Subject: A hollow joint for our arm range

Hello,

We are a small turning and milling shop. We sell robot arm parts from a catalogue to university labs and small automation firms. Our customers want a hollow-shaft robot joint: motor, reduction and drive electronics in one round can, with the arm's cables running through the middle. We expect to make 1,000 a year.

It must give 140 N m averaged over a working cycle, 204 N m at start and stop, and survive shocks of 369 N m. Top speed is 238 degrees a second. A typical load is 28 kg half a metre out, link included, with the axis upright or level. It should return to the same angle within 30 seconds of arc, and know its angle at switch-on without a homing move.

Our links are 110 mm across, and nothing may stand out beyond that. One link has sixteen M4 screws on a 77 mm circle, the other twelve M4 on a 102 mm circle. Keep the length under 95 mm over the connectors and the mass under 3.5 kg. A cable bundle of 16 mm must pass through.

The supply is 48 V, give or take 10%. The harness has XT30 power plugs and locking 1.25 mm pitch plugs for CAN and the stop circuit, and leads on from joint to joint. All of it should plug in at the back. When someone presses stop, two independent channels must cut the drive, and a loaded arm must sink slower than 10 degrees a second.

The joints work indoors among dust and splashes, so we want IP54 with the harness plugged in. Labs should be able to change the electronics with hand tools.

We can't cut gears or wind motors. Two fitters do the assembly, with hand tools and an arbor press.

Regards

The designer's answer:

**Torque inside a 110 mm circle**

The torque settles the layout first. A frameless motor that fits inside 110 mm, 88 mm across with a 13 mm stack, gives about 2.0 N m at 18 A. Driving the arm directly would take 140 / 2.0 × 13 = 910 mm of stack, so I need a reduction of about a hundred.

A two-stage planetary gear could give the ratio, but its backlash is normally minutes of arc and the email allows 30 seconds. I choose a strain wave gear, whose teeth stay in mesh without play. The shop can't cut gears, so I buy it as a size 25 unit with its crossed roller output bearing.

Speed and torque pin the ratio from both sides. I take the gear's efficiency as 70%, still to be tested. At 81:1 the motor gives 2.0 × 81 × 0.7 = 113 N m, which is too little. At 121:1 its top speed of 4,000 rpm becomes 198 degrees a second, which is too slow. At 101:1 I get 141 N m and 238 degrees a second. The peak of 26.3 A at 0.11 N m/A gives 2.9 N m at the motor and 205 N m at the output. Those margins are thin.

The motor's voltage fits too. At 4,000 rpm it generates about 0.11 / √3 × 419 × √2 = 38 V peak between lines, below the lowest supply of 43 V.

Length decides the gear's form. A hat-type flexspline has its brim turned outward, so its cup is open toward the motor. The front plate's boss reaches into the cup and carries the front rotor bearing there. With the same bearing and seal behind the brim, everything after them would move back 16.5 mm. The joint would then measure 100 mm instead of 83.8 mm, over the limit.

The outer parts stack as plain rings of 110 mm: gear bearing, flexspline brim, front plate, drum and rear cover. The link's twelve M4 screws pass through 25.5 mm of rings into threads 9 mm deep in the drum. On the output side sixteen M4 screws pass through 15 mm of flange and circular spline into the bearing's inner ring.

A shock of 369 N m puts 369 / (12 × 0.051) = 603 N across each screw on the larger circle, and 599 N on the smaller. At a friction of 0.15 each must clamp with 4.0 kN. On an M4 stress area of 8.78 mm² that is 456 MPa, so I ask for class 10.9 screws or better.

**Cables in the slow middle**

The rotor shaft is hollow, but cables can't touch a bore that turns at 4,000 rpm. I put a second tube inside it, fixed to the output flange. Its bore is 18 mm, which leaves 1 mm all round the bundle. Its outside is 19.98 mm in a shaft bore of 22 mm.

The tube also brings the output angle to the back. One magnet ring sits on the tube and another on the rotor, in one plane under one half-ring reading board. With only a motor encoder, the joint would depend on a battery to know which of 101 motor turns it woke up in. One motor turn is 3.56 degrees of output, so the output ring has to resolve only that, and the motor ring gives the fine angle. Neither needs a homing move. A battery outside keeps the count of full turns.

The rotor runs in a located 6807 in front and a sliding 6806 behind, 29.5 mm apart between centres. A wave spring compressed by 0.7 mm at 82 N/mm loads them with 57 N. The wave generator overhangs the front bearing by 15.2 mm. A small 6704 steadies the tube inside the shaft.

The shaft is 42CrMo4, hardened and ground where its seal runs, since a 38 mm land at 4,000 rpm moves at 8 m/s. The tube is hardened 420 stainless for the same reason.

The housing parts are 6061, turned from bar or tube and anodised. Their bearing seats and pilots need turning in any case, so at 1,000 a year a casting would add a tool and save no chucking. The flange is 7075. Its four M3 heads press on about 14.7 mm², and 3 kN there gives 204 MPa, three quarters of 6061's yield.

**One board under the cover**

A box on the side would break the 110 mm limit, so the driver is a ring-shaped board, 96 mm across, in the drum's 100 mm rear bore. All connectors for the harness and for set-up stand on it and show through windows in the cover.

Six MOSFETs pass their heat through a soft pad to a boss in the cover. The pad is squeezed from 2 to 1.55 mm. Over the transistors' 180 mm² at 6 W/m K that is about 1.4 K/W, and their plastic tops add to it. There is no fan, so the links have to take the heat. How hot the MOSFETs get at 18 A has to be worked out.

The three motor leads and the thermistor pair rise through a window in the bearing carrier and a notch in the board. The encoder's flat lead loops up through a second notch. The phases end in ring lugs on screw terminals, the rest in small plugs. All are joined to this board from above, with it already screwed down, so no one works blind under it.

Foam frames between board and cover fence off the windows. They are 4 mm thick in a gap of 2.9 mm. O-rings close the housing joints, and lip seals keep the grease in the gear.

**Putting it together**

1. The stator is bonded into the drum. The front plate follows with its bearing, retainer and seal.
2. The rotor goes in from behind. The air gap is only 0.4 mm and the magnets pull sideways, so a turned jig guides it. The jig holds the front plate by its pilot, and its post slides in the shaft's 22 mm bore, 16 mm deep by the time the magnets reach the stator.
3. The stator's clamp ring, the wave spring and an O-ring follow, and the bearing carrier closes over them.
4. The motor's magnet ring and the snap ring go on. Then the gear unit is held by twelve M3 screws, and the wave generator enters at the cup's mouth.
5. The flange brings the tube through the shaft. A smooth cone on the tube opens the seal's lip.
6. The output magnet ring, reading board, driver board, leads and cover finish the back.

To change the driver, a lab unplugs the harness and draws the cables out of the tube, because cover and board are closed rings. It then takes out six cover screws, three terminal screws and five board screws, and pulls two plugs inside.

**Checking against the email**

- Average 140 N m and peak 204 N m: to be tested. The sums give 141 and 205 N m, and cold grease could use up that margin. At 3,000 rpm the gear alone turns about 620 − 435 = 185 W into heat, so 140 N m is a cycle average. The driver lowers the current when winding or MOSFETs get hot.
- Shock of 369 N m: to be tested, for the gear and for the bolted faces. At a friction of 0.15 these need the full 4.0 kN per screw.
- 238 degrees a second: met by ratio and voltage; under load to be tested.
- 28 kg at 0.5 m: this is 137 N m. With the axis level it is torque, within the average. With the axis upright it tilts the output bearing, which I estimate can take about 250 N m. To be tested.
- 30 seconds of arc: to be tested.
- Angle at switch-on: met within one turn, by the two rings. The count of full turns needs the battery.
- Diameter, length and mass: diameter met, at 110 mm. Without brake and hood the joint measures 83.8 mm and weighs no more than 3.1 kg. With them, length and mass are open.
- Bolt circles and 16 mm bundle: met, with 16 and 12 holes for M4 on 77 and 102 mm, and a bore of 18 mm. The link on the 102 mm circle has to be a ring with a bore over 90 mm, because the output flange stands out through it. Both circles face the same end, so this link goes on first and leads off to the side, through the 16.5 mm between the two faces. Can the catalogue's links be made that way? Until that is answered, their fit stays open.
- Supply and harness: plugs met, with two sockets each for power, CAN and stop at the back. Voltage met, as the motor's 38 V lies below 43 V and the MOSFETs bear 100 V against 53 V. Full power at 43 V missed. A joint at its rated point draws about 14 A, and an XT30 carries 15 A for the whole chain. Joints that work hard together need feeds of their own. At 43 V the same power would take 15.6 A, so the driver has to limit its mean supply current to 15 A. Is 15 / 15.6 = 96% of full power enough there, or can the harness take a larger power plug?
- Stop: two loops each block the bridge's high sides, then the controller shorts the winding. Both loops act on the same three high sides, so the circuit has to be worked through for any single fault that defeats both. I estimate that the rated load sinks at about 6 degrees a second. To be tested.
- IP54: missed at the back, because the plugs and sockets aren't sealed themselves. The rest of the case is to be tested. The joint must come with its own gasketed hood, a ring that covers the connectors but not the open tube, with sealed outlets for the harness. Its height has to be worked out, and may take the length past 95 mm.
- Change of electronics with hand tools: met, with fourteen screws, two plugs and no soldering.
- 1,000 a year: met in the choice of processes. The shop turns and mills the housing and buys gear and motor as sets. Hardening, grinding, anodising and the circuit boards need outside suppliers, still to be chosen. Whether two fitters keep up with the assembly is to be tested.

The weakness I can't accept is that there is no holding brake. With the supply gone, nothing holds the load. The rotor must get a brake that a spring closes as soon as the drive or the supply is cut. It has to hold 137 / 101 = 1.4 N m plus a margin, and whether it fits, together with the hood, into the 11.2 mm and 0.4 kg still free has to be worked out.

The model that follows has neither the brake nor the hood yet. Both hold up its release.

design.py (build123d, millimetres) builds the pieces and their assembly, and ends with product, the parts list, where each made piece names the folder of its shop programs. Its other words: bodies: what moves as one, the first standing still; joins: how the copies of a body hold; joints: a tree, each at 0 in the pose drawn; couples: gears, screws, belts and cables; cables: drawn only; order: each copy with the way it comes from, and how far; show: about six seconds of the product at work; stands: false if it is held, hung or bolted down; mounted: what a wall, door or bench holds; part_of: the larger machine; yearly: how many are made in a year; spec: the ratings, loads, sizes and flows of such a product; drives: what moves each axis; tools: tool points with their payload; unit: two parts of one bought reducer or screw. Part 1 of 2:

FILE: design.py
"""Hollow-shaft robot joint, 110 mm: frameless motor, strain wave gear 101:1, encoders and driver in one can."""

import math

from build123d import *


# The stack of outer rings, from the output face up
BODY_D, BORE_D = 110, 18
FLANGE_D, FLANGE_T = 90, 7.5
RING_Z, RING_T = 16.5, 18.7
BRIM_T, PLATE_T, DRUM_L, COVER_T = 3.3, 3.5, 33, 3.5
BRIM_Z = RING_Z + RING_T
PLATE_Z = BRIM_Z + BRIM_T
DRUM_Z = PLATE_Z + PLATE_T
COVER_Z = DRUM_Z + DRUM_L
SEAM, EDGE, LEAD = 0.2, 0.3, 0.5  # chamfers: outer seams, small edges, lead-ins
SLIP, PILOT, BOND = 0.03, 0.02, 0.05  # play on the diameter: the housing's spigots (finish-turned, IT7), pilots in the gear and the magnet rings, bonded seats
TIGHT, FLOAT, HUB_GRIP = 0.01, 0.02, 0.03  # on the diameter: tight and sliding bearing seats, pressed hubs
PITCH = {2: 0.4, 2.5: 0.45, 3: 0.5, 4: 0.7}
CLEAR = {2: 2.4, 2.5: 2.9, 3: 3.4, 4: 4.5}
SINK_D, SINK_HEAD_D, SINK_SCREW_L = 5.5, 4.7, 8  # ISO 7046 M2.5 in its ISO 15065 countersink


def spaced(count, first):
    return [first + k * 360 / count for k in range(count)]


def polar(radius, angle):
    return radius * math.cos(math.radians(angle)), radius * math.sin(math.radians(angle))


def circle_of(diameter, angles):
    return [polar(diameter / 2, angle) for angle in angles]


def turned_by(angle, out, along=0):
    """The point that lies `out` from the axis in the direction `angle`, and `along` to the left of that."""
    (x, y), (u, v) = polar(out, angle), polar(along, angle + 90)
    return x + u, y + v


def beyond(point, distance, angle):
    return tuple(a + b for a, b in zip(point, polar(distance, angle)))


# Rear face
FIRST_SCREW = 20
COVER_HOLES = circle_of(104, spaced(6, FIRST_SCREW))
COVER_BORE_D, COVER_LIP_T = 18.5, 5
COVER_LIP_D, SKIRT_BORE_D, SKIRT_L = 22.8, 20.95, 3.8  # the lip goes on as a skirt round the output hub's neck
COVER_WALL, COVER_SPIGOT_L, COVER_POCKET_D = 2.5, 3.5, 96.8
COVER_RING_D, COVER_RING_STRETCH, COVER_GROOVE_D, COVER_RING_DROP = 98, 0.2, 98.4, 1.5  # the O-ring on the spigot, squeezed by a fifth
COVER_FLOOR = COVER_Z + COVER_T - COVER_WALL
HEADROOM_W, HEADROOM = 9, 1  # slots in the floor, over the terminals and the inner sockets
POWER_ANGLE, POWER_R, POWER_WINDOW, POWER_PITCH = 45, 37, 13, 5.4
SOCKET_R, WINDOW_W, WINDOW_CORNER = 42.7, 6.2, 1.2
BUS_ANGLE, BUS_SPLAY, BUS_END = 125, 5.5, 4.6  # a pair of sockets: its middle, each one's turn, centre to window end
STOP_ANGLE, STOP_SPLAY, STOP_END = 206, 6.2, 5.1
SETUP_ANGLE, SETUP_WINDOW = 154.5, (5.2, 9.4)
BATTERY_ANGLE, BATTERY_WINDOW = 226.5, (WINDOW_W, 7.8)
LAMP_D, LAMP_MOUTH_D = 3, 3.8
LAMPS = [polar(37.5, 110), polar(33.5, 159.5), polar(32.5, 173), polar(20, 180)]
LAMP_PLUG_L = 1.5  # a clear plug shuts each hole at its floor
GASKET_T, GASKET_LAND = 4, 2.1  # foam frames between cover and board, squeezed by about a quarter
GASKET_ANGLES, GASKET_SPAN, GASKET_OPENING = (137, 213), 49, 6.5

# Side and fixed face
RELIEF_ANGLES, RELIEF_W, RELIEF_DEPTH = spaced(4, 73), 6, 2  # slots in the front plate, over the heads of the gear unit's own screws
NOTCH_ANGLES, NOTCH_CIRCLE, NOTCH_W, NOTCH_DEPTH = spaced(12, FIRST_SCREW), 103, 6, 4.5
CASE_HOLES, BRIM_HOLES = circle_of(NOTCH_CIRCLE, NOTCH_ANGLES), circle_of(NOTCH_CIRCLE, RELIEF_ANGLES)
MOUNT_HOLES = circle_of(102, spaced(12, FIRST_SCREW + 8))  # 12 x M4 on PCD 102, as on size 25 gear units
PLATE_HOLES = circle_of(102, spaced(4, FIRST_SCREW + 19))
CASE_DOWEL = polar(51, FIRST_SCREW - 11)
CASE_THREAD_L, MOUNT_THREAD_L, SMALL_THREAD_L, SHORT_THREAD_L = 10, 9, 7, 5.5

# Output face
OUTPUT_CIRCLE = 77  # 16 x M4 on PCD 77, as on size 25 gear units
OUTPUT_HOLES = circle_of(OUTPUT_CIRCLE, spaced(16, 11.25))
FLANGE_HOLES, SPLINE_HOLES = circle_of(OUTPUT_CIRCLE, spaced(4, 0)), circle_of(OUTPUT_CIRCLE, spaced(4, 22.5))
FLANGE_DOWEL = polar(OUTPUT_CIRCLE / 2, 45)
HEAD_BORE_D, HEAD_BORE_DEPTH = 6, 3.2
FLANGE_RELIEF_D, FLANGE_WEB, FLANGE_HUB_D = 64, 4, 28
TUBE_D, TUBE_Z, TUBE_END, TUBE_GRIP = 20, 1, 68, 0.04  # a steel tube, pressed into the flange down to a shoulder
TUBE_NOSE_D, TUBE_NOSE_L = 19.2, 1.2  # a smooth cone opens the seal's lip

# Gear unit, size 25, hat type
RATIO = 101  # 200 and 202 teeth; both splines are drawn plain and the flexspline round
SPLINE_D, SPLINE_Z, SPLINE_T = 85, 5, 10
SPLINE_BORE_D, CUP_BORE_D, CUP_WALL, TOOTH_D, BRIM_BORE_D = 63.5, 61.3, 0.5, 63.2, 88
BRIM_SPIGOT_D, SPLINE_SPIGOT_D, GEAR_SPIGOT_L = 90, 66, 1.8  # ground spigots centre both splines on the output bearing
INNER_RING_D, INNER_RING_BORE_D, INNER_RING_T = 84, 64.5, 18.5
ROLLER_CIRCLE, ROLLER_D, ROLLER_COUNT, ROLLER_Z = 85, 5.8, 44, 28
MAIN_SEAL = (INNER_RING_D, 94, 4)  # bore, outside, width
WAVE_Z, WAVE_T, WAVE_RISE, WAVE_BALLS, WAVE_BALL_D = 5.8, 9, 0.6, 23, 5.5
CAM_D, CAM_BORE_D, CAM_HUB_D, CAM_RECESS_D, CAM_RECESS_DEPTH, CAM_PILOT_L = 45.5, 22, 42, 36, 5.2, 2.5
CAM_HOLES, CAM_DOWEL = circle_of(28, spaced(6, 0)), polar(14, 90)
CORD, GLAND_W, GLAND_DEPTH = 1.5, 2, 1.15  # O-rings
SPLINE_RING_D, BRIM_RING_D, DRUM_RING_D = SPLINE_SPIGOT_D, 92, 90
THIN_CORD, THIN_GROOVE_W, FACE_GROOVE_W = 1, 1.5, 2.4

# Motor
STATOR_D, STATOR_BORE_D, STATOR_YOKE_D, STACK_L, END_TURN = 88, 62, 81, 13, 3
SLOTS, TOOTH_W, SHOE_W, COIL_W = 24, 4, 6.5, 8.2
POLES, AIR_GAP, ROTOR_BORE_D, ROTOR_YOKE_D = 20, 0.4, 52, 56.4
STATOR_Z = DRUM_Z + 1.5
DRUM_BORE_D, DRUM_LIP_D, DRUM_SPIGOT_L, STATOR_CLAMP_L = 100, 84, 1.8, 2.4
STATOR_KEY, STATOR_KEY_ANGLE = 0.4, 165  # a dowel stands this far out of the drum's bore, in a groove of the stator
CUSHION_CORD, CUSHION_GAP = 2, 1.6  # an O-ring presses the clamp ring down, whatever the stack's height
CARRIER_Z = STATOR_Z + STACK_L + STATOR_CLAMP_L + CUSHION_GAP

# Rotor bearings and seals: bore, outside, width
FRONT_BEARING, REAR_BEARING, TUBE_BEARING = (35, 47, 7), (30, 42, 7), (TUBE_D, 27, 4)  # 6807, 6806, 6704
SHAFT_SEAL, TUBE_SEAL = (38, 50, 7), (TUBE_D, 26, 4)
FRONT_BEARING_Z, REAR_BEARING_Z, TUBE_BEARING_Z, SHAFT_SEAL_Z, TUBE_SEAL_Z = 22, 51.5, 51.5, 32.4, 46.5
CLIP_GROOVE_D, CLIP_GROOVE_W, CLIP_D, CLIP_T = 33.7, 1.6, 38.3, 1.5  # snap ring SW 35
SPRING_D, SPRING_BORE_D, SPRING_T, SPRING_WAVES = 41.4, 38, 0.4, 5  # 82 N/mm
SPRING_GAP, SPRING_FREE = 1.5, 2.2

# Front plate and retainer
PLATE_PILOT_L, PLATE_BOSS_D, PLATE_WAIST_D, PLATE_WELL_D = 2.2, 58, 43.5, 83
RETAINER_D, RETAINER_BORE_D, RETAINER_T = 59.5, 43.5, 1.9
BEARING_PROUD = 0.1  # the outer ring stands out of its seat, so that the retainer bears on it
PLATE_BOSS_L, RETAINER_Z = PLATE_Z - FRONT_BEARING_Z - BEARING_PROUD, FRONT_BEARING_Z - RETAINER_T
RETAINER_HOLES = circle_of(52.5, spaced(4, 45))

# Rotor shaft and its clamp ring
SHAFT_Z, SHAFT_L, SHAFT_BORE_D = 17, 46.2, CAM_BORE_D
FRONT_SHOULDER_D, REAR_SHOULDER_D, COLLAR_D, COLLAR_T, HUB_L = 37, 33, 56, 1.5, 5
LAND_CONE_L = 1.5  # leads the seal's lip onto its land
CLAMP_FLOOR, CLAMP_BORE_D, CLAMP_LIP, CLAMP_GAP = 2, 49.6, 1.2, 0.1  # its lip bears on the magnet rotor before its floor seats
CLAMP_Z = STATOR_Z + HUB_L + CLAMP_GAP
CLAMP_HOLES = circle_of(42, spaced(4, 45))

# Bearing carrier
CARRIER_SEAT_D, CARRIER_T, CARRIER_BOSS_D, CARRIER_LIP_D, CARRIER_LIP_T = 99.5, 4, 47, 38, 1.2
DISH_D, DISH_DROP, WEB_ROOM_D, RING_ROOM_FLOOR = 61, 2, 52, 2.7  # it is dished under the motor encoder's hub
SEAT_D, SEAT_BORE_D = 74.5, 66.5  # a raised ring carries the encoder board and keeps the leads off the magnet ring
SEAT_CUT_ANGLE, SEAT_CUT = 20, 7  # it is cut away under the power stage
CARRIER_HOLES, CARRIER_DOWEL = circle_of(94, spaced(6, 15)), polar(47, 225)
STANDOFF_L, STANDOFF_AF, STANDOFF_STUD = 7, 5, 3

# Encoders: two magnet rings in one plane, each with a master track and a nonius track inside it
MOTOR_CODE, OUTPUT_CODE = (64, 1.5, 3.6), (32, 2, 4)  # pole pairs, pole width and track spacing, as iC-MU150 and iC-MU200 read them
MOTOR_RING, OUTPUT_RING, MAGNET_Z, MAGNET_T = (50, 65), (28.5, 45), 65, 1.5  # bore and outside, round tracks of D61.1, 53.9 and D40.7, 32.7
MOTOR_HUB_Z, MOTOR_HUB_NECK_D, MOTOR_HUB_BORE_D, MOTOR_HUB_WEB = REAR_BEARING_Z + REAR_BEARING[2], 35, 46.6, 1.4
PULLER_HOLES, PULLER_HOLE_D = circle_of(41, spaced(3, 0)), 4  # for the hooks that draw the hub off
OUTPUT_HUB_Z, OUTPUT_HUB_L, OUTPUT_HUB_D, HUB_FLANGE_T, HUB_CAP_T = 60, 13, 23, 1.1, 1
NECK_D, NECK_RING_D, NECK_GROOVE_D, NECK_RING_Z = 20.4, 19, 19.2, 71.1  # the output hub's neck seals in the cover's skirt, squeezed by an eighth
ENCODER_Z, ENCODER_T, ENCODER_D, ENCODER_BORE_D, ENCODER_EDGE = 68, 1.2, 76, 25, 2  # half a ring, which ends at x = ENCODER_EDGE
ENCODER_CORNER = 8  # one corner is rounded well back from the motor's leads
ENCODER_HOLES = circle_of((SEAT_D + SEAT_BORE_D) / 2, (110, 180, 250))

# Driver board; a place is (out, along) in a frame that is turned by the angle named
DRIVER_Z, DRIVER_T, DRIVER_D, DRIVER_BORE_D = CARRIER_Z + CARRIER_T + STANDOFF_L, 1.6, 96, 23.5
DRIVER_TOP = DRIVER_Z + DRIVER_T
BOARD_HOLE, BOARD_CORNER = {2: 2.2, 2.5: 2.7}, 1.5
BRIDGE_ANGLE, BRIDGE_ROWS, HIGH_SIDE, LOW_SIDE = -20, (28.5, 35.5, 42.5), 6, -2
FET_SIZE = (5, 6, 1)  # TDSON-8
PAD_SIZE, PAD_CORNER, PAD_T, PAD_SQUEEZE = (20, 15), 2.5, 2, 0.45
PAD_PLAY, PAD_SINK, BOSS_RIM, BOSS_CORNER = 0.1, 0.5, 1.5, 4  # the pad lies in a recess of a boss in the cover
PAD_AT = (BRIDGE_ROWS[1], (HIGH_SIDE + LOW_SIDE) / 2)
PAD_TOP = DRIVER_TOP + FET_SIZE[2] + PAD_T - PAD_SQUEEZE
BOSS_Z = PAD_TOP - PAD_SINK

# The motor's leads rise through a window in the carrier and a notch in the driver board; with the board screwed down, they are joined from above
PHASE_ANGLE, TERMINAL_ROWS, TERMINAL_ALONG, LUG_SPLAYS = -66, (28.8, 36, 43.2), 7, (5, -3, -15)
TERMINAL_D, TERMINAL_L, TERMINAL_RIM_D, TERMINAL_RIM_T, TERMINAL_HOLE = 4.4, 4, 6, 0.5, 4.5  # soldered into the board
LUG_D, LUG_HOLE, LUG_T, LUG_L, LUG_NECK_W = 6, 3.2, 0.8, 11, 3  # DIN 46234 3-2.5
BARREL_D, BARREL_BORE, BARREL_L, BARREL_DROP = 3.9, 2.3, 5, 1  # the lug's barrel hangs in the notch; its heat-shrink sleeve is left out
LUG_Z = DRIVER_TOP + TERMINAL_RIM_T
ROOT_R, ROOT_FIRST, ROOT_STEP, LEAD_WINDOW_W = 40, PHASE_ANGLE - 28, 5, 5  # where the leads leave the winding
PHASE_ROOTS, SENSOR_ROOT = [ROOT_FIRST + k * ROOT_STEP for k in range(3)], ROOT_FIRST - ROOT_STEP
SENSOR_OUT, SENSOR_ALONG = polar(ROOT_R, SENSOR_ROOT - PHASE_ANGLE)
PHASE_NOTCH = (PHASE_ANGLE, 26.5, -24.5, 3.2)  # frame, floor, from and to

# The encoder lead loops from under its board, through a second notch, to the top of the driver board
LINK_Y, TAB_SIZE = 38.5, (8.5, 44.5)
LINK_NOTCH = (90, 33, -12, -ENCODER_EDGE)
SOCKET_SETBACK = 1  # from a notch to the mouth of its socket

# Screwed standoffs beside the power plugs and the signal sockets; the board rests on nylon ones under the MOSFETs and the terminals
STANDOFF_HOLES = [*(turned_by(POWER_ANGLE, 41, side * 12) for side in (1, -1)), *circle_of(89, (103, 175, 246))]
SUPPORT_HOLES = [turned_by(BRIDGE_ANGLE, 37, PAD_AT[1]), turned_by(PHASE_ANGLE, TERMINAL_ROWS[1], 14)]

# Connectors
XT30_SIZE, XT30_PITCH, XT30_HOLE = (10.2, 5.2, 10.7), 5, 1.8  # AMASS XT30UPB-M
GH_PITCH, GH_ENDS, GH_W, GH_H = 1.25, 4.5, 4.25, 4.2  # JST GH
SH_PITCH, SH_ENDS, SH_W, SH_H, SH_GRIP = 1, 3, 2.9, 4.25, 2  # JST SH
LINK_WAYS, SENSOR_WAYS = 8, 2

POWER_PLUGS = [turned_by(POWER_ANGLE, POWER_R, side * POWER_PITCH / 2) for side in (1, -1)]
POWER_PINS = [turned_by(POWER_ANGLE, POWER_R + end * XT30_PITCH / 2, side * POWER_PITCH / 2) for side in (1, -1) for end in (1, -1)]
TERMINALS = [turned_by(PHASE_ANGLE, row, TERMINAL_ALONG) for row in TERMINAL_ROWS]
LUG_ANGLES = [PHASE_ANGLE - 90 + splay for splay in LUG_SPLAYS]
SENSOR_MOUTH, LINK_MOUTH = turned_by(PHASE_ANGLE, PHASE_NOTCH[1] - SOCKET_SETBACK, SENSOR_ALONG), (ENCODER_EDGE - SOCKET_SETBACK, LINK_Y)
FETS = [turned_by(BRIDGE_ANGLE, row, side) for row in BRIDGE_ROWS for side in (HIGH_SIDE, LOW_SIDE)]
BUS_SOCKETS = [BUS_ANGLE - BUS_SPLAY, BUS_ANGLE + BUS_SPLAY]
STOP_SOCKETS = [STOP_ANGLE - STOP_SPLAY, STOP_ANGLE + STOP_SPLAY]


def chamfered(corners):
    """A closed profile of corners (diameter, z) or (diameter, z, chamfer), as plain (diameter, z) points."""
    points = []
    for k, (d, z, *size) in enumerate(corners):
        if not size:
            points.append((d, z))
            continue
        for other_d, other_z, *_ in (corners[k - 1], corners[(k + 1) % len(corners)]):
            share = size[0] / math.hypot((other_d - d) / 2, other_z - z)
            points.append((d + (other_d - d) * share, z + (other_z - z) * share))
    return points


def half_section(corners):
    """The sketch that is revolved about z."""
    with BuildSketch(Plane.XZ, mode=Mode.PRIVATE) as section:
        Polygon(*[(d / 2, z) for d, z in chamfered(corners)], align=None)
    return section.sketch


def ring_profile(bore, outside, z0, z1, edge=EDGE):
    return [(bore, z0, edge), (outside, z0, edge), (outside, z1, edge), (bore, z1, edge)]


def on_face(points, z, down=False):
    """Places on the face at z, which looks up or down."""
    return [Location((x, y, z), (180 * down, 0, 0)) for x, y in points]


# Turned profiles, each from the bore's front edge, outward and round
LIP_END = COVER_T - COVER_LIP_T
SKIRT_END, COVER_GROOVE_Z = LIP_END - SKIRT_L, -COVER_RING_DROP - THIN_GROOVE_W / 2
COVER_PROFILE = [
    (SKIRT_BORE_D, SKIRT_END, LEAD), (COVER_LIP_D, SKIRT_END, SEAM), (COVER_LIP_D, -COVER_SPIGOT_L), (DRUM_BORE_D - SLIP, -COVER_SPIGOT_L, LEAD),
    (DRUM_BORE_D - SLIP, 0), (BODY_D, 0, SEAM), (BODY_D, COVER_T, SEAM), (COVER_BORE_D, COVER_T, SEAM), (COVER_BORE_D, LIP_END, EDGE),
    (SKIRT_BORE_D, LIP_END)]
SHELF = CARRIER_Z - DRUM_Z
DRUM_PROFILE = [
    (DRUM_LIP_D, -DRUM_SPIGOT_L, EDGE), (STATOR_D - SLIP, -DRUM_SPIGOT_L, EDGE), (STATOR_D - SLIP, 0),
    (BODY_D, 0, SEAM), (BODY_D, DRUM_L, SEAM), (DRUM_BORE_D, DRUM_L, EDGE), (DRUM_BORE_D, SHELF + CARRIER_T),
    (CARRIER_SEAT_D, SHELF + CARRIER_T - LEAD), (CARRIER_SEAT_D, SHELF),
    (STATOR_D, SHELF, LEAD), (STATOR_D, STATOR_Z - DRUM_Z), (DRUM_LIP_D, STATOR_Z - DRUM_Z, EDGE)]
FRONT_SHOULDER_Z = FRONT_BEARING_Z + FRONT_BEARING[2]
SEAL_FLOOR, PLATE_STEP = SHAFT_SEAL_Z - PLATE_Z, PLATE_T - DRUM_SPIGOT_L - 0.2
PLATE_FLOOR, BEARING_FLOOR = SEAL_FLOOR + SHAFT_SEAL[2], FRONT_SHOULDER_Z - PLATE_Z
PLATE_PROFILE = [
    (FRONT_BEARING[1], -PLATE_BOSS_L, LEAD), (PLATE_BOSS_D, -PLATE_BOSS_L, EDGE), (PLATE_BOSS_D, -PLATE_PILOT_L),
    (BRIM_BORE_D - PILOT, -PLATE_PILOT_L, EDGE), (BRIM_BORE_D - PILOT, 0), (BODY_D, 0, SEAM), (BODY_D, PLATE_T, SEAM),
    (STATOR_D, PLATE_T, SEAM), (STATOR_D, PLATE_STEP), (PLATE_WELL_D, PLATE_STEP), (PLATE_WELL_D, PLATE_FLOOR),
    (SHAFT_SEAL[1], PLATE_FLOOR, LEAD), (SHAFT_SEAL[1], SEAL_FLOOR),
    (PLATE_WAIST_D, SEAL_FLOOR, EDGE), (PLATE_WAIST_D, BEARING_FLOOR, EDGE), (FRONT_BEARING[1], BEARING_FLOOR)]
SPRING_SEAT = REAR_BEARING_Z + REAR_BEARING[2] + SPRING_GAP - CARRIER_Z
SEAT_TOP, CARRIER_D = ENCODER_Z - CARRIER_Z, CARRIER_SEAT_D - SLIP
CARRIER_PROFILE = [
    (REAR_BEARING[1], REAR_BEARING_Z - CARRIER_Z, LEAD), (CARRIER_BOSS_D, REAR_BEARING_Z - CARRIER_Z, EDGE), (CARRIER_BOSS_D, -DISH_DROP),
    (DISH_D, -DISH_DROP, EDGE), (DISH_D, 0), (CARRIER_D, 0, LEAD), (CARRIER_D, CARRIER_T, EDGE), (SEAT_D, CARRIER_T), (SEAT_D, SEAT_TOP, EDGE),
    (SEAT_BORE_D, SEAT_TOP, EDGE), (SEAT_BORE_D, RING_ROOM_FLOOR), (WEB_ROOM_D, RING_ROOM_FLOOR, EDGE), (WEB_ROOM_D, SPRING_SEAT + CARRIER_LIP_T),
    (CARRIER_LIP_D, SPRING_SEAT + CARRIER_LIP_T, SEAM), (CARRIER_LIP_D, SPRING_SEAT), (REAR_BEARING[1], SPRING_SEAT)]
TUBE_OUTSIDE, TUBE_L = TUBE_D - FLOAT, TUBE_END - TUBE_Z
FLANGE_PROFILE = [
    (BORE_D, 0, EDGE), (FLANGE_D, 0, LEAD), (FLANGE_D, FLANGE_T, EDGE), (SPLINE_D, FLANGE_T, EDGE), (SPLINE_D, SPLINE_Z),
    (TUBE_OUTSIDE - TUBE_GRIP, SPLINE_Z, EDGE), (TUBE_OUTSIDE - TUBE_GRIP, TUBE_Z), (BORE_D, TUBE_Z)]
TUBE_PROFILE = [(BORE_D, 0, SEAM), (TUBE_OUTSIDE, 0, EDGE), (TUBE_OUTSIDE, TUBE_L - TUBE_NOSE_L), (TUBE_NOSE_D, TUBE_L), (BORE_D, TUBE_L, SEAM)]
FRONT_SEAT_D, REAR_SEAT_D, TUBE_SEAT_D = FRONT_BEARING[0] + TIGHT, REAR_BEARING[0] + TIGHT, TUBE_BEARING[1] + FLOAT
CAM_PILOT_D = FRONT_BEARING[0] - TIGHT  # the front bearing slides over it
CLIP_GROOVE_TOP, SHAFT_SHOULDER = FRONT_BEARING_Z - SHAFT_Z, FRONT_SHOULDER_Z - SHAFT_Z
COLLAR_TOP, HUB_TOP = STATOR_Z - SHAFT_Z, STATOR_Z + HUB_L - SHAFT_Z
SHAFT_PROFILE = [
    (SHAFT_BORE_D, 0, LEAD), (CAM_PILOT_D, 0, LEAD), (CAM_PILOT_D, CLIP_GROOVE_TOP - CLIP_GROOVE_W), (FRONT_SEAT_D, CLIP_GROOVE_TOP),
    (FRONT_SEAT_D, SHAFT_SHOULDER), (FRONT_SHOULDER_D, SHAFT_SHOULDER), (SHAFT_SEAL[0], SHAFT_SHOULDER + LAND_CONE_L),
    (SHAFT_SEAL[0], COLLAR_TOP - COLLAR_T), (COLLAR_D, COLLAR_TOP - COLLAR_T, EDGE), (COLLAR_D, COLLAR_TOP, EDGE),
    (ROTOR_BORE_D - BOND, COLLAR_TOP), (ROTOR_BORE_D - BOND, HUB_TOP, LEAD), (REAR_SHOULDER_D, HUB_TOP),
    (REAR_SHOULDER_D, REAR_BEARING_Z - SHAFT_Z, SEAM), (REAR_SEAT_D, REAR_BEARING_Z - SHAFT_Z), (REAR_SEAT_D, SHAFT_L, LEAD),
    (TUBE_SEAT_D, SHAFT_L, EDGE), (TUBE_SEAT_D, TUBE_BEARING_Z - SHAFT_Z), (TUBE_SEAL[1], TUBE_BEARING_Z - SHAFT_Z),
    (TUBE_SEAL[1], TUBE_SEAL_Z - SHAFT_Z), (SHAFT_BORE_D, TUBE_SEAL_Z - SHAFT_Z)]
UNDERCUT_W, UNDERCUT = 1.1, 0.4  # run-outs for the grinding wheel
SHAFT_GROOVES = [  # diameter, upper edge, width
    (CLIP_GROOVE_D, CLIP_GROOVE_TOP, CLIP_GROOVE_W), (FRONT_BEARING[0] - UNDERCUT, SHAFT_SHOULDER, UNDERCUT_W),
    (SHAFT_SEAL[0] - UNDERCUT, COLLAR_TOP - COLLAR_T, UNDERCUT_W), (REAR_BEARING[0] - UNDERCUT, REAR_BEARING_Z - SHAFT_Z + UNDERCUT_W, UNDERCUT_W)]
STATOR_CLAMP_PROFILE = [(DRUM_LIP_D, 0, EDGE), (STATOR_D - 0.1, 0, EDGE), (STATOR_D - 0.1, STATOR_CLAMP_L), (DRUM_LIP_D, STATOR_CLAMP_L)]
CLAMP_REACH = STACK_L - HUB_L - CLAMP_GAP
ROTOR_CLAMP_PROFILE = [
    (REAR_SHOULDER_D + 1, 0, EDGE), (ROTOR_BORE_D - 0.1, 0, LEAD), (ROTOR_BORE_D - 0.1, CLAMP_REACH), (COLLAR_D, CLAMP_REACH),
    (COLLAR_D, CLAMP_REACH + CLAMP_LIP, EDGE), (CLAMP_BORE_D, CLAMP_REACH + CLAMP_LIP, EDGE), (CLAMP_BORE_D, CLAMP_FLOOR),
    (REAR_SHOULDER_D + 1, CLAMP_FLOOR, EDGE)]
MOTOR_HUB_SEAT, MOTOR_HUB_FLOOR = MAGNET_Z - MOTOR_HUB_Z, SHAFT_Z + SHAFT_L - MOTOR_HUB_Z
MOTOR_HUB_L, MOTOR_HUB_FIT = MOTOR_HUB_SEAT + MAGNET_T, REAR_SEAT_D - HUB_GRIP
MOTOR_HUB_PROFILE = [
    (MOTOR_HUB_FIT, 0, EDGE), (REAR_SHOULDER_D, 0), (REAR_SHOULDER_D, LEAD), (MOTOR_HUB_NECK_D, LEAD, SEAM),
    (MOTOR_HUB_NECK_D, MOTOR_HUB_FLOOR - MOTOR_HUB_WEB), (MOTOR_RING[0], MOTOR_HUB_FLOOR - MOTOR_HUB_WEB, EDGE),
    (MOTOR_RING[0], MOTOR_HUB_SEAT - HUB_FLANGE_T), (MOTOR_RING[1], MOTOR_HUB_SEAT - HUB_FLANGE_T, SEAM), (MOTOR_RING[1], MOTOR_HUB_SEAT),
    (MOTOR_RING[0] - PILOT, MOTOR_HUB_SEAT), (MOTOR_RING[0] - PILOT, MOTOR_HUB_L, EDGE), (MOTOR_HUB_BORE_D, MOTOR_HUB_L, SEAM),
    (MOTOR_HUB_BORE_D, MOTOR_HUB_FLOOR), (MOTOR_HUB_FIT, MOTOR_HUB_FLOOR)]
OUTPUT_HUB_SEAT, OUTPUT_HUB_DEPTH, OUTPUT_HUB_FIT = MAGNET_Z - OUTPUT_HUB_Z, TUBE_END - OUTPUT_HUB_Z, TUBE_OUTSIDE - HUB_GRIP
OUTPUT_HUB_PROFILE = [
    (OUTPUT_HUB_FIT, 0, EDGE), (OUTPUT_HUB_D, 0, EDGE), (OUTPUT_HUB_D, OUTPUT_HUB_SEAT - HUB_FLANGE_T),
    (OUTPUT_RING[1], OUTPUT_HUB_SEAT - HUB_FLANGE_T, SEAM), (OUTPUT_RING[1], OUTPUT_HUB_SEAT), (OUTPUT_RING[0] - PILOT, OUTPUT_HUB_SEAT),
    (OUTPUT_RING[0] - PILOT, OUTPUT_HUB_SEAT + MAGNET_T, EDGE), (OUTPUT_HUB_D, OUTPUT_HUB_SEAT + MAGNET_T),
    (OUTPUT_HUB_D, OUTPUT_HUB_DEPTH + HUB_CAP_T, EDGE), (NECK_D, OUTPUT_HUB_DEPTH + HUB_CAP_T), (NECK_D, OUTPUT_HUB_L, EDGE),
    (BORE_D, OUTPUT_HUB_L, EDGE), (BORE_D, OUTPUT_HUB_DEPTH), (OUTPUT_HUB_FIT, OUTPUT_HUB_DEPTH)]
TERMINAL_PROFILE = [(3, -TERMINAL_L), (TERMINAL_D, -TERMINAL_L, SEAM), (TERMINAL_D, 0), (TERMINAL_RIM_D, 0), (TERMINAL_RIM_D, TERMINAL_RIM_T), (3, TERMINAL_RIM_T)]
NECK_GROOVE_Z = NECK_RING_Z - THIN_GROOVE_W / 2 - OUTPUT_HUB_Z

# Dowels: diameter, length, z of the lower end
CASE_PIN, CARRIER_PIN = (3, 12, BRIM_Z + 0.8), (2.5, 8, CARRIER_Z - 4.5)
FLANGE_PIN, CAM_PIN = (3, 8, SPLINE_Z - 2.5), (2.5, 8, SHAFT_Z - 4)
STATOR_PIN = (3, 8, STATOR_Z + STACK_L - 8)
STATOR_DOWEL = polar((STATOR_D + STATOR_PIN[0]) / 2 - STATOR_KEY, STATOR_KEY_ANGLE)
PIN_GRIP, PIN_PLAY = 0.02, 0.1  # holes: reamed under where a dowel is pressed into aluminium, drilled over where it only clocks


def window_corners(angle, width, length, out=SOCKET_R):
    return [turned_by(angle, out + u * width / 2, v * length / 2) for u, v in ((-1, -1), (1, -1), (1, 1), (-1, 1))]


def pair_window_corners(angle, splay, end):
    """One kinked window round two sockets."""
    inner, outer, slant = SOCKET_R - WINDOW_W / 2, SOCKET_R + WINDOW_W / 2, math.cos(math.radians(splay))
    return [turned_by(angle - splay, inner, -end), turned_by(angle - splay, outer, -end), polar(outer / slant, angle),
            turned_by(angle + splay, outer, end), turned_by(angle + splay, inner, end), polar(inner / slant, angle)]


WINDOWS = [window_corners(POWER_ANGLE, POWER_WINDOW, POWER_WINDOW, POWER_R), pair_window_corners(BUS_ANGLE, BUS_SPLAY, BUS_END),
           window_corners(SETUP_ANGLE, *SETUP_WINDOW), pair_window_corners(STOP_ANGLE, STOP_SPLAY, STOP_END),
           window_corners(BATTERY_ANGLE, *BATTERY_WINDOW)]


def cover_pocket(margin=0):
    """The room for the board's parts, narrowed by margin: a ring, less the boss over the MOSFETs."""
    with BuildSketch(Plane.XY.offset(BOSS_Z - COVER_Z), mode=Mode.PRIVATE) as pocket:
        Circle(COVER_POCKET_D / 2 - margin)
        Circle(COVER_LIP_D / 2 + margin, mode=Mode.SUBTRACT)
        with Locations(turned_by(BRIDGE_ANGLE, PAD_AT[0] - PAD_SIZE[0] / 2 - BOSS_RIM - margin, PAD_AT[1])):
            RectangleRounded(BODY_D, PAD_SIZE[1] + 2 * (BOSS_RIM + margin), BOSS_CORNER + margin,
                             rotation=BRIDGE_ANGLE, align=(Align.MIN, Align.CENTER), mode=Mode.SUBTRACT)
        if not margin:
            fillet([v for v in pocket.vertices() if math.hypot(v.X, v.Y) > PAD_AT[0] and v.Y < -1], BOSS_CORNER)
    return pocket.sketch


def pad_recess(margin=0):
    length, width = (size + 2 * (PAD_PLAY - margin) for size in PAD_SIZE)
    with BuildSketch(Plane.XY.offset(BOSS_Z - COVER_Z), mode=Mode.PRIVATE) as recess:
        with Locations(turned_by(BRIDGE_ANGLE, *PAD_AT)):
            Rectangle(length, width, rotation=BRIDGE_ANGLE)
        if not margin:
            fillet(recess.vertices(), PAD_CORNER)
    return recess.sketch


HEADROOM_SLOTS = [(TERMINALS[0], TERMINALS[-1]), (beyond(SENSOR_MOUTH, -SH_H / 2, PHASE_ANGLE), beyond(SENSOR_MOUTH, SH_GRIP, PHASE_ANGLE)),
                  tuple((0, LINK_Y + side * LINK_WAYS * SH_PITCH / 2) for side in (-1, 1))]


def headroom(margin=0):
    with BuildSketch(Plane.XY.offset(COVER_FLOOR - COVER_Z), mode=Mode.PRIVATE) as slots:
        for start, end in HEADROOM_SLOTS:
            SlotCenterPoint((Vector(start) + Vector(end)) / 2, end, HEADROOM_W - 2 * margin)
    return slots.sketch


def make_rear_cover():
    with BuildPart() as cover:
        revolve(half_section(COVER_PROFILE), Axis.Z)
        with BuildSketch(Plane.XY.offset(COVER_GROOVE_Z)):
            Circle(BODY_D / 2)
            Circle(COVER_GROOVE_D / 2, mode=Mode.SUBTRACT)
        extrude(amount=THIN_GROOVE_W, mode=Mode.SUBTRACT)
        with BuildSketch(Plane.XY.offset(-COVER_SPIGOT_L)):
            Circle(COVER_POCKET_D / 2)
            Circle(COVER_LIP_D / 2, mode=Mode.SUBTRACT)
        extrude(amount=BOSS_Z - COVER_Z + COVER_SPIGOT_L, mode=Mode.SUBTRACT)
        extrude(cover_pocket(), amount=COVER_FLOOR - BOSS_Z, mode=Mode.SUBTRACT)
        extrude(pad_recess(), amount=PAD_SINK, mode=Mode.SUBTRACT)
        extrude(headroom(), amount=HEADROOM, mode=Mode.SUBTRACT)
        with BuildSketch() as windows:
            for corners in WINDOWS:
                Polygon(*corners, align=None)
            fillet(windows.vertices(), WINDOW_CORNER)
        extrude(amount=COVER_T, mode=Mode.SUBTRACT)
        with Locations(on_face(COVER_HOLES, COVER_T)):
            CounterSinkHole(CLEAR[2.5] / 2, SINK_D / 2, COVER_T, 90)
        with Locations(on_face(LAMPS, COVER_T)):
            CounterSinkHole(LAMP_D / 2, LAMP_MOUTH_D / 2, COVER_T, 90)
    return cover.part


def blind_hole(d, depth, drill_d=None, drill_depth=None):
    """What a drill, and a tap or reamer after it, take out, downward from z = 0. Without drill sizes it is tapped."""
    drill_d, drill_depth = drill_d or d - PITCH[d], drill_depth or depth + 3 * PITCH[d]
    point = drill_d / 2 / math.tan(math.radians(59))
    with BuildPart(mode=Mode.PRIVATE) as hole:
        revolve(half_section([(0, 0), (0, -drill_depth - point), (drill_d, -drill_depth), (drill_d, -depth), (d, -depth), (d, 0)]), Axis.Z)
    return hole.part


def dowel_hole(d, depth, grip=PIN_GRIP):
    return blind_hole(d - grip, depth, d - 0.2, depth + 0.6)


DRUM_PIN_DEPTH, SHELF_PIN_DEPTH = CASE_PIN[2] + CASE_PIN[1] - DRUM_Z, CARRIER_Z - CARRIER_PIN[2]
SHAFT_PIN_DEPTH, FLANGE_PIN_DEPTH = CAM_PIN[2] + CAM_PIN[1] - SHAFT_Z, SPLINE_Z - FLANGE_PIN[2]
STATOR_PIN_DEPTH = CARRIER_Z - STATOR_PIN[2]


def make_drum():
    holes = [(blind_hole(3, CASE_THREAD_L), on_face(CASE_HOLES, 0, down=True)),
             (blind_hole(4, MOUNT_THREAD_L), on_face(MOUNT_HOLES, 0, down=True)),
             (blind_hole(2.5, SMALL_THREAD_L), on_face(PLATE_HOLES, 0, down=True) + on_face(COVER_HOLES, DRUM_L)),
             (blind_hole(3, SMALL_THREAD_L), on_face(CARRIER_HOLES, SHELF)),
             (dowel_hole(CASE_PIN[0], DRUM_PIN_DEPTH), on_face([CASE_DOWEL], 0, down=True)),
             (dowel_hole(CARRIER_PIN[0], SHELF_PIN_DEPTH), on_face([CARRIER_DOWEL], SHELF)),
             (dowel_hole(STATOR_PIN[0], STATOR_PIN_DEPTH), on_face([STATOR_DOWEL], SHELF))]
    with BuildPart() as drum:
        revolve(half_section(DRUM_PROFILE), Axis.Z)
        for hole, places in holes:
            with Locations(places):
                add(hole, mode=Mode.SUBTRACT)
    return drum.part


def radial_slots(z, angles, start, width):
    """Slots with a round inner end, whose centre lies at the radius `start`, open to the outside."""
    with BuildSketch(Plane.XY.offset(z), mode=Mode.PRIVATE) as slots:
        for angle in angles:
            SlotCenterPoint(polar(BODY_D / 2, angle), polar(start, angle), width)
    return slots.sketch


def make_front_plate():
    retainer_hole = blind_hole(2.5, SHORT_THREAD_L)
    with BuildPart() as plate:
        revolve(half_section(PLATE_PROFILE), Axis.Z)
        with BuildSketch(Plane.XY.offset(PLATE_T)):
            Circle(DRUM_RING_D / 2 + FACE_GROOVE_W)
            Circle(DRUM_RING_D / 2, mode=Mode.SUBTRACT)
        extrude(amount=-GLAND_DEPTH, mode=Mode.SUBTRACT)
        extrude(radial_slots(0, RELIEF_ANGLES, NOTCH_CIRCLE / 2, RELIEF_W), amount=RELIEF_DEPTH, mode=Mode.SUBTRACT)
        for points, d in ((CASE_HOLES, CLEAR[3]), (MOUNT_HOLES, CLEAR[4]), ([CASE_DOWEL], CASE_PIN[0] + PIN_PLAY)):
            with Locations(on_face(points, PLATE_T)):
                Hole(d / 2, PLATE_T)
        with Locations(on_face(PLATE_HOLES, 0, down=True)):
            CounterSinkHole(CLEAR[2.5] / 2, SINK_D / 2 + SEAM, PLATE_T, 90)
        with Locations(on_face(RETAINER_HOLES, -PLATE_BOSS_L, down=True)):
            add(retainer_hole, mode=Mode.SUBTRACT)
    return plate.part


def lead_window(margin=0):
    with BuildSketch(mode=Mode.PRIVATE) as window:
        with BuildLine() as middle:
            CenterArc((0, 0), ROOT_R, SENSOR_ROOT, PHASE_ROOTS[-1] - SENSOR_ROOT)
        SlotArc(middle.edge(), LEAD_WINDOW_W - 2 * margin)
    return window.sketch


def make_bearing_carrier():
    with BuildPart() as carrier:
        revolve(half_section(CARRIER_PROFILE), Axis.Z)
        with BuildSketch(Plane.XY.offset(CARRIER_T)):
            with Locations(polar(SEAT_CUT, SEAT_CUT_ANGLE)):
                Rectangle(BODY_D, BODY_D, rotation=SEAT_CUT_ANGLE, align=(Align.MIN, Align.CENTER))
        extrude(amount=SEAT_TOP - CARRIER_T, mode=Mode.SUBTRACT)
        extrude(lead_window(), amount=CARRIER_T, dir=(0, 0, 1), mode=Mode.SUBTRACT)
        for points, d in ((CARRIER_HOLES, CLEAR[3]), (STANDOFF_HOLES + SUPPORT_HOLES, 2.5), ([CARRIER_DOWEL], CARRIER_PIN[0] + PIN_PLAY)):
            with Locations(on_face(points, CARRIER_T)):
                Hole(d / 2, CARRIER_T)
        with Locations(on_face(ENCODER_HOLES, SEAT_TOP)):
            Hole(2 / 2, SEAT_TOP)
    return carrier.part


def make_output_flange():
    pin_hole = dowel_hole(FLANGE_PIN[0], FLANGE_PIN_DEPTH)
    with BuildPart() as flange:
        revolve(half_section(FLANGE_PROFILE), Axis.Z)
        with BuildSketch(Plane.XY.offset(FLANGE_WEB)):
            Circle(FLANGE_RELIEF_D / 2)
            Circle(FLANGE_HUB_D / 2, mode=Mode.SUBTRACT)
        extrude(amount=SPLINE_Z - FLANGE_WEB, mode=Mode.SUBTRACT)
        with Locations(on_face(OUTPUT_HOLES, 0, down=True)):
            Hole(CLEAR[4] / 2, SPLINE_Z)
        with Locations(on_face(FLANGE_HOLES, 0, down=True)):
            CounterBoreHole(CLEAR[3] / 2, HEAD_BORE_D / 2, HEAD_BORE_DEPTH, SPLINE_Z)
        with Locations(on_face([FLANGE_DOWEL], SPLINE_Z)):
            add(pin_hole, mode=Mode.SUBTRACT)
    return flange.part


def make_output_tube():
    with BuildPart() as tube:
        revolve(half_section(TUBE_PROFILE), Axis.Z)
    return tube.part


def make_rotor_shaft():
    cam_hole, pin_hole = blind_hole(3, SMALL_THREAD_L), dowel_hole(CAM_PIN[0], SHAFT_PIN_DEPTH, TIGHT)
    with BuildPart() as shaft:
        revolve(half_section(SHAFT_PROFILE), Axis.Z)
        for d, top, width in SHAFT_GROOVES:
            revolve(half_section([(d, top - width), (COLLAR_D, top - width), (COLLAR_D, top), (d, top)]), Axis.Z, mode=Mode.SUBTRACT)
        with Locations(on_face(CAM_HOLES, 0, down=True)):
            add(cam_hole, mode=Mode.SUBTRACT)
        with Locations(on_face([CAM_DOWEL], 0, down=True)):
            add(pin_hole, mode=Mode.SUBTRACT)
        with Locations(on_face(CLAMP_HOLES, HUB_TOP)):
            Hole(2.5 / 2, HUB_L + COLLAR_T)
    return shaft.part


def make_stator_clamp():
    with BuildPart() as clamp:
        revolve(half_section(STATOR_CLAMP_PROFILE), Axis.Z)
    return clamp.part


def make_rotor_clamp():
    with BuildPart() as clamp:
        revolve(half_section(ROTOR_CLAMP_PROFILE), Axis.Z)
        with Locations(on_face(CLAMP_HOLES, CLAMP_FLOOR)):
            CounterSinkHole(CLEAR[2.5] / 2, SINK_D / 2, CLAMP_FLOOR, 90)
    return clamp.part


def make_bearing_retainer():
    with BuildPart() as retainer:
        with BuildSketch():
            Circle(RETAINER_D / 2)
            Circle(RETAINER_BORE_D / 2, mode=Mode.SUBTRACT)
            with Locations(RETAINER_HOLES):
                Circle(CLEAR[2.5] / 2, mode=Mode.SUBTRACT)
        extrude(amount=RETAINER_T)
    return retainer.part


def make_motor_encoder_hub():
    with BuildPart() as hub:
        revolve(half_section(MOTOR_HUB_PROFILE), Axis.Z)
        with Locations(on_face(PULLER_HOLES, MOTOR_HUB_FLOOR)):
            Hole(PULLER_HOLE_D / 2, MOTOR_HUB_WEB)
    return hub.part


def make_output_encoder_hub():
    with BuildPart() as hub:
        revolve(half_section(OUTPUT_HUB_PROFILE), Axis.Z)
        with BuildSketch(Plane.XY.offset(NECK_GROOVE_Z)):
            Circle(OUTPUT_HUB_D / 2)
            Circle(NECK_GROOVE_D / 2, mode=Mode.SUBTRACT)
        extrude(amount=THIN_GROOVE_W, mode=Mode.SUBTRACT)
    return hub.part


def make_phase_terminal():
    with BuildPart() as terminal:
        revolve(half_section(TERMINAL_PROFILE), Axis.Z)
    return terminal.part


def make_driver_board():
    with BuildPart() as board:
        with BuildSketch() as outline:
            Circle(DRIVER_D / 2)
            for angle, floor, start, end in (PHASE_NOTCH, LINK_NOTCH):
                with Locations(turned_by(angle, floor, start)):
                    Rectangle(DRIVER_D / 2, end - start, rotation=angle, align=Align.MIN, mode=Mode.SUBTRACT)
            fillet([v for v in outline.vertices() if abs(v.Y) > 1], BOARD_CORNER)
            Circle(DRIVER_BORE_D / 2, mode=Mode.SUBTRACT)
            for points, d in ((STANDOFF_HOLES, BOARD_HOLE[2.5]), (POWER_PINS, XT30_HOLE), (TERMINALS, TERMINAL_HOLE)):
                with Locations(points):
                    Circle(d / 2, mode=Mode.SUBTRACT)
        extrude(amount=DRIVER_T)
    return board.part


def make_encoder_board():
    with BuildPart() as board:
        with BuildSketch() as outline:
            Circle(ENCODER_D / 2)
            with Locations((ENCODER_EDGE, 0)):
                Rectangle(*TAB_SIZE, align=(Align.MAX, Align.MIN))
                Rectangle(BODY_D, BODY_D, align=(Align.MIN, Align.CENTER), mode=Mode.SUBTRACT)
            Circle(ENCODER_BORE_D / 2, mode=Mode.SUBTRACT)
            by_the_leads, *others = outline.vertices().sort_by(Axis.Y)
            fillet(others, BOARD_CORNER)
            fillet(outline.vertices().sort_by_distance(by_the_leads)[0], ENCODER_CORNER)
            with Locations(ENCODER_HOLES):
                Circle(BOARD_HOLE[2] / 2, mode=Mode.SUBTRACT)
        extrude(amount=ENCODER_T)
    return board.part


def make_thermal_pad():
    with BuildPart() as pad:
        with BuildSketch():
            RectangleRounded(*PAD_SIZE, PAD_CORNER)
        extrude(amount=PAD_T)
    return pad.part


def make_gasket(opening):
    with BuildPart() as gasket:
        with BuildSketch():
            add(opening)
            offset(amount=GASKET_LAND)
            add(opening, mode=Mode.SUBTRACT)
        extrude(amount=GASKET_T)
    return gasket.part


def make_socket_gasket():
    with BuildSketch(mode=Mode.PRIVATE) as opening:
        Circle(SOCKET_R + GASKET_OPENING / 2)
        Circle(SOCKET_R - GASKET_OPENING / 2, mode=Mode.SUBTRACT)
        Polygon((0, 0), polar(BODY_D, -GASKET_SPAN / 2), polar(BODY_D, GASKET_SPAN / 2), align=None, mode=Mode.INTERSECT)
        fillet([v for v in opening.vertices() if abs(v.Y) > 1], WINDOW_CORNER)
    return make_gasket(opening.sketch)


def make_power_gasket():
    with BuildSketch(mode=Mode.PRIVATE) as opening:
        RectangleRounded(POWER_WINDOW, POWER_WINDOW, WINDOW_CORNER)
    return make_gasket(opening.sketch)


# The gear unit, bought as a matched set
RACE = ROLLER_D / math.sqrt(2) + 0.04  # half the diagonal of the square race
REGISTER_DEPTH = GEAR_SPIGOT_L + SEAM


def gland(bore, z, depth=GLAND_DEPTH):
    """The corners of an O-ring's groove in the face at z, from the outside in."""
    return [(bore + 2 * GLAND_W, z), (bore + 2 * GLAND_W, z - depth), (bore, z - depth), (bore, z)]


def make_bearing_outer_ring():
    bore, race_z, seal_top = ROLLER_CIRCLE + 1, ROLLER_Z - RING_Z, MAIN_SEAL[2] + EDGE
    with BuildPart() as ring:
        revolve(half_section([
            (MAIN_SEAL[1], 0, EDGE), (BODY_D, 0, EDGE), (BODY_D, RING_T, SEAM), *gland(BRIM_RING_D, RING_T),
            (BRIM_SPIGOT_D, RING_T, SEAM), (BRIM_SPIGOT_D, RING_T - REGISTER_DEPTH), (bore, RING_T - REGISTER_DEPTH),
            (bore, race_z + RACE - 0.5), (ROLLER_CIRCLE + 2 * RACE, race_z), (bore, race_z - RACE + 0.5), (bore, seal_top), (MAIN_SEAL[1], seal_top)]), Axis.Z)
        extrude(radial_slots(0, NOTCH_ANGLES, NOTCH_CIRCLE / 2, NOTCH_W), amount=NOTCH_DEPTH, mode=Mode.SUBTRACT)
        for points, d, depth in ((CASE_HOLES, CLEAR[3], RING_T), (MOUNT_HOLES, CLEAR[4], RING_T), (BRIM_HOLES, 3, SMALL_THREAD_L)):
            with Locations(on_face(points, RING_T)):
                Hole(d / 2, depth)
    return ring.part


INNER_RING_Z, INNER_THREAD_L = SPLINE_Z + SPLINE_T, 9


def make_bearing_inner_ring():
    race_z = ROLLER_Z - INNER_RING_Z
    with BuildPart() as ring:
        revolve(half_section([
            (SPLINE_SPIGOT_D, 0, SEAM), (INNER_RING_D, 0, EDGE), (INNER_RING_D, race_z - RACE + 0.5), (ROLLER_CIRCLE - 2 * RACE, race_z),
            (INNER_RING_D, race_z + RACE - 0.5), (INNER_RING_D, INNER_RING_T, EDGE), (INNER_RING_BORE_D, INNER_RING_T, 1),
            (INNER_RING_BORE_D, REGISTER_DEPTH), (SPLINE_SPIGOT_D, REGISTER_DEPTH)]), Axis.Z)
        for points, d in ((OUTPUT_HOLES, 4), (FLANGE_HOLES + SPLINE_HOLES, 3)):
            with Locations(on_face(points, 0, down=True)):
                Hole(d / 2, INNER_THREAD_L)
    return ring.part

def make_crossed_rollers():
    with BuildPart() as rollers:
        revolve(half_section([(ROLLER_CIRCLE - 0.6, -1), (ROLLER_CIRCLE + 0.6, -1), (ROLLER_CIRCLE + 0.6, 1), (ROLLER_CIRCLE - 0.6, 1)]), Axis.Z)
        with Locations([Rot(0, 0, angle) * Pos(ROLLER_CIRCLE / 2, 0) * Rot(0, 45 * (-1) ** k, 0) for k, angle in enumerate(spaced(ROLLER_COUNT, 0))]):
            Cylinder(ROLLER_D / 2 - 0.05, ROLLER_D - 0.2)
    return rollers.part


def make_circular_spline():
    spigot_d, spigot_top = SPLINE_SPIGOT_D - TIGHT, SPLINE_T + GEAR_SPIGOT_L
    with BuildPart() as spline:
        revolve(half_section([
            (SPLINE_BORE_D, 0, EDGE), *gland(SPLINE_RING_D, 0, -GLAND_DEPTH)[::-1], (SPLINE_D - PILOT, 0, EDGE), (SPLINE_D - PILOT, SPLINE_T, EDGE),
            *gland(spigot_d, SPLINE_T)[:-1], (spigot_d, spigot_top, EDGE), (SPLINE_BORE_D, spigot_top, EDGE)]), Axis.Z)
        for points, d in ((OUTPUT_HOLES, CLEAR[4]), (FLANGE_HOLES, CLEAR[3]), ([FLANGE_DOWEL], FLANGE_PIN[0] + PIN_PLAY)):
            with Locations(on_face(points, SPLINE_T)):
                Hole(d / 2, SPLINE_T)
        with Locations(on_face(SPLINE_HOLES, 0, down=True)):
            CounterBoreHole(CLEAR[3] / 2, HEAD_BORE_D / 2, HEAD_BORE_DEPTH, SPLINE_T)
    return spline.part


def make_flexspline():
    mouth, cup_d, spigot_d = WAVE_Z - EDGE - BRIM_Z, CUP_BORE_D + 2 * CUP_WALL, BRIM_SPIGOT_D - TIGHT
    with BuildPart() as flexspline:
        revolve(half_section([
            (CUP_BORE_D, mouth), (TOOTH_D, mouth, SEAM), (TOOTH_D, mouth + SPLINE_T), (cup_d, mouth + SPLINE_T + 2), (cup_d, 0, 0.7),
            (BRIM_BORE_D, 0), (BRIM_BORE_D, -GEAR_SPIGOT_L), (spigot_d, -GEAR_SPIGOT_L, EDGE), (spigot_d, 0), (BODY_D, 0, SEAM), (BODY_D, BRIM_T, SEAM),
            *gland(BRIM_RING_D, BRIM_T), (BRIM_BORE_D, BRIM_T, SEAM), (BRIM_BORE_D, CUP_WALL), (CUP_BORE_D, CUP_WALL, 1)]), Axis.Z)
        for points, d in ((CASE_HOLES + BRIM_HOLES, CLEAR[3]), (MOUNT_HOLES, CLEAR[4]), ([CASE_DOWEL], CASE_PIN[0] + PIN_PLAY)):
            with Locations(on_face(points, BRIM_T)):
                Hole(d / 2, BRIM_T)
    return flexspline.part


def oval(d):
    """The wave generator's outline with the long axis d."""
    with BuildSketch(mode=Mode.PRIVATE) as outline:
        Ellipse(d / 2, d / 2 - WAVE_RISE)
    return outline.sketch


def make_wave_cam():
    seat = SHAFT_Z - WAVE_Z
    with BuildPart() as cam:
        extrude(oval(CAM_D), amount=WAVE_T)
        revolve(half_section([(CAM_BORE_D, 0), (CAM_HUB_D, 0), (CAM_HUB_D, seat + CAM_PILOT_L, LEAD),
                              (FRONT_BEARING[0], seat + CAM_PILOT_L, LEAD), (FRONT_BEARING[0], seat), (CAM_BORE_D, seat)]), Axis.Z)
        with Locations(on_face([(0, 0)], 0, down=True)):
            CounterBoreHole(CAM_BORE_D / 2, CAM_RECESS_D / 2, CAM_RECESS_DEPTH, seat)
        with Locations(on_face(CAM_HOLES, 0, down=True)):
            Hole(CLEAR[3] / 2, seat)
        with Locations(on_face([CAM_DOWEL], seat)):
            Hole((CAM_PIN[0] + PIN_PLAY) / 2, SHAFT_Z - CAM_PIN[2] + SEAM)
    return cam.part


def make_flexible_bearing():
    outside, wall = CUP_BORE_D - 0.1, 1.5
    track = (CAM_D + outside) / 4
    with BuildPart() as bearing:
        for d, mode in ((outside, Mode.ADD), (outside - 2 * wall, Mode.SUBTRACT), (CAM_D + 2 * wall, Mode.ADD), (CAM_D, Mode.SUBTRACT)):
            extrude(oval(d), amount=WAVE_T, mode=mode)
        with Locations([(polar(track, angle)[0], polar(track - WAVE_RISE, angle)[1], WAVE_T / 2) for angle in spaced(WAVE_BALLS, 5)]):
            Sphere(WAVE_BALL_D / 2)
    return bearing.part


# The frameless motor, bought as a set
def make_stator():
    with BuildPart() as stator:
        with BuildSketch():
            Circle((STATOR_D - BOND) / 2)
            Circle(STATOR_YOKE_D / 2, mode=Mode.SUBTRACT)
            with PolarLocations(STATOR_BORE_D / 2 - 0.5, SLOTS):
                Rectangle((STATOR_YOKE_D - STATOR_BORE_D) / 2 + 1, TOOTH_W, align=(Align.MIN, Align.CENTER))
                Rectangle(1.5, SHOE_W, align=(Align.MIN, Align.CENTER))
            Circle(STATOR_BORE_D / 2, mode=Mode.SUBTRACT)
        extrude(amount=STACK_L)
        chamfer(stator.edges().filter_by(GeomType.CIRCLE).group_by(SortBy.RADIUS)[-1], LEAD)
        with Locations(on_face([STATOR_DOWEL], STACK_L)):
            Hole((STATOR_PIN[0] + PIN_PLAY) / 2, STACK_L)
    return stator.part


def make_winding():
    inner, outer, top = STATOR_BORE_D / 2 + 1.1, STATOR_YOKE_D / 2 - 0.4, STACK_L + END_TURN
    with BuildPart(mode=Mode.PRIVATE) as coil:
        with BuildSketch(Plane.YZ.offset(inner)):
            with Locations((0, STACK_L / 2)):
                RectangleRounded(COIL_W, STACK_L + 2 * END_TURN, END_TURN)
                Rectangle(TOOTH_W, STACK_L, mode=Mode.SUBTRACT)
        extrude(amount=outer - inner)
    with BuildPart() as winding:
        revolve(half_section(ring_profile(2 * inner + 1, 2 * outer + 2, top - 0.4, top + 0.4, SEAM)), Axis.Z)
        with PolarLocations(0, SLOTS):
            add(coil.part)
    return winding.part


def make_magnet_rotor():
    with BuildPart() as rotor:
        with BuildSketch():
            Circle(STATOR_BORE_D / 2 - AIR_GAP)
            with PolarLocations(ROTOR_YOKE_D / 2, POLES):
                Rectangle(4, 1.2, align=(Align.MIN, Align.CENTER), mode=Mode.SUBTRACT)
            Circle(ROTOR_BORE_D / 2, mode=Mode.SUBTRACT)
        extrude(amount=STACK_L)
        chamfer(rotor.edges().filter_by(GeomType.CIRCLE).group_by(SortBy.RADIUS)[0], LEAD)
    return rotor.part


# Standard parts
def make_ball_ring(size, outer):
    """A thin ball bearing's outer ring with its shields, or its inner ring with the row of balls as a bead."""
    bore, outside, width = size
    depth, middle = (outside - bore) / 2, width / 2
    split, bead = bore + 0.62 * depth + 0.1 * outer, 0.3 * depth
    track = [(split, middle - bead), (split + 2.6 * bead, middle - bead / 2), (split + 2.6 * bead, middle + bead / 2), (split, middle + bead)]
    if outer:
        shield = outside - 0.6 * depth
        corners = [(split, SEAM), (shield, SEAM), (shield, 0), (outside, 0, EDGE), (outside, width, EDGE), (shield, width),
                   (shield, width - SEAM), (split, width - SEAM), *track[::-1]]
    else:
        corners = [(bore, 0, EDGE), (split, 0), *track, (split, width), (bore, width, EDGE)]
    with BuildPart() as ring:
        revolve(half_section(corners), Axis.Z)
    return ring.part


def make_lip_seal(size):
    """Open toward z = 0; the lip is drawn free, a little under the shaft."""
    bore, outside, width = size
    depth = (outside - bore) / 2
    with BuildPart() as seal:
        revolve(half_section([
            (bore - 0.3, 0.25 * width), (bore + 0.3 * depth, 0.1 * width), (bore + 0.7 * depth, 0.1 * width), (bore + 0.9 * depth, 0.7 * width),
            (outside - 0.5 * depth, 0.7 * width), (outside - 0.5 * depth, 0), (outside, 0, EDGE), (outside, width, LEAD),
            (bore + 0.3 * depth, width), (bore + 0.3 * depth, 0.6 * width)]), Axis.Z)
    return seal.part


def make_o_ring(bore, cord=CORD):
    with BuildPart() as ring:
        Torus((bore + cord) / 2, cord / 2)
    return ring.part


def make_snap_ring():
    with BuildPart() as ring:
        with BuildSketch():
            Circle(CLIP_D / 2)
            Circle(CLIP_GROOVE_D / 2, mode=Mode.SUBTRACT)
            Rectangle(CLIP_D, 4, align=(Align.MIN, Align.CENTER), mode=Mode.SUBTRACT)
        extrude(amount=CLIP_T)
    return ring.part
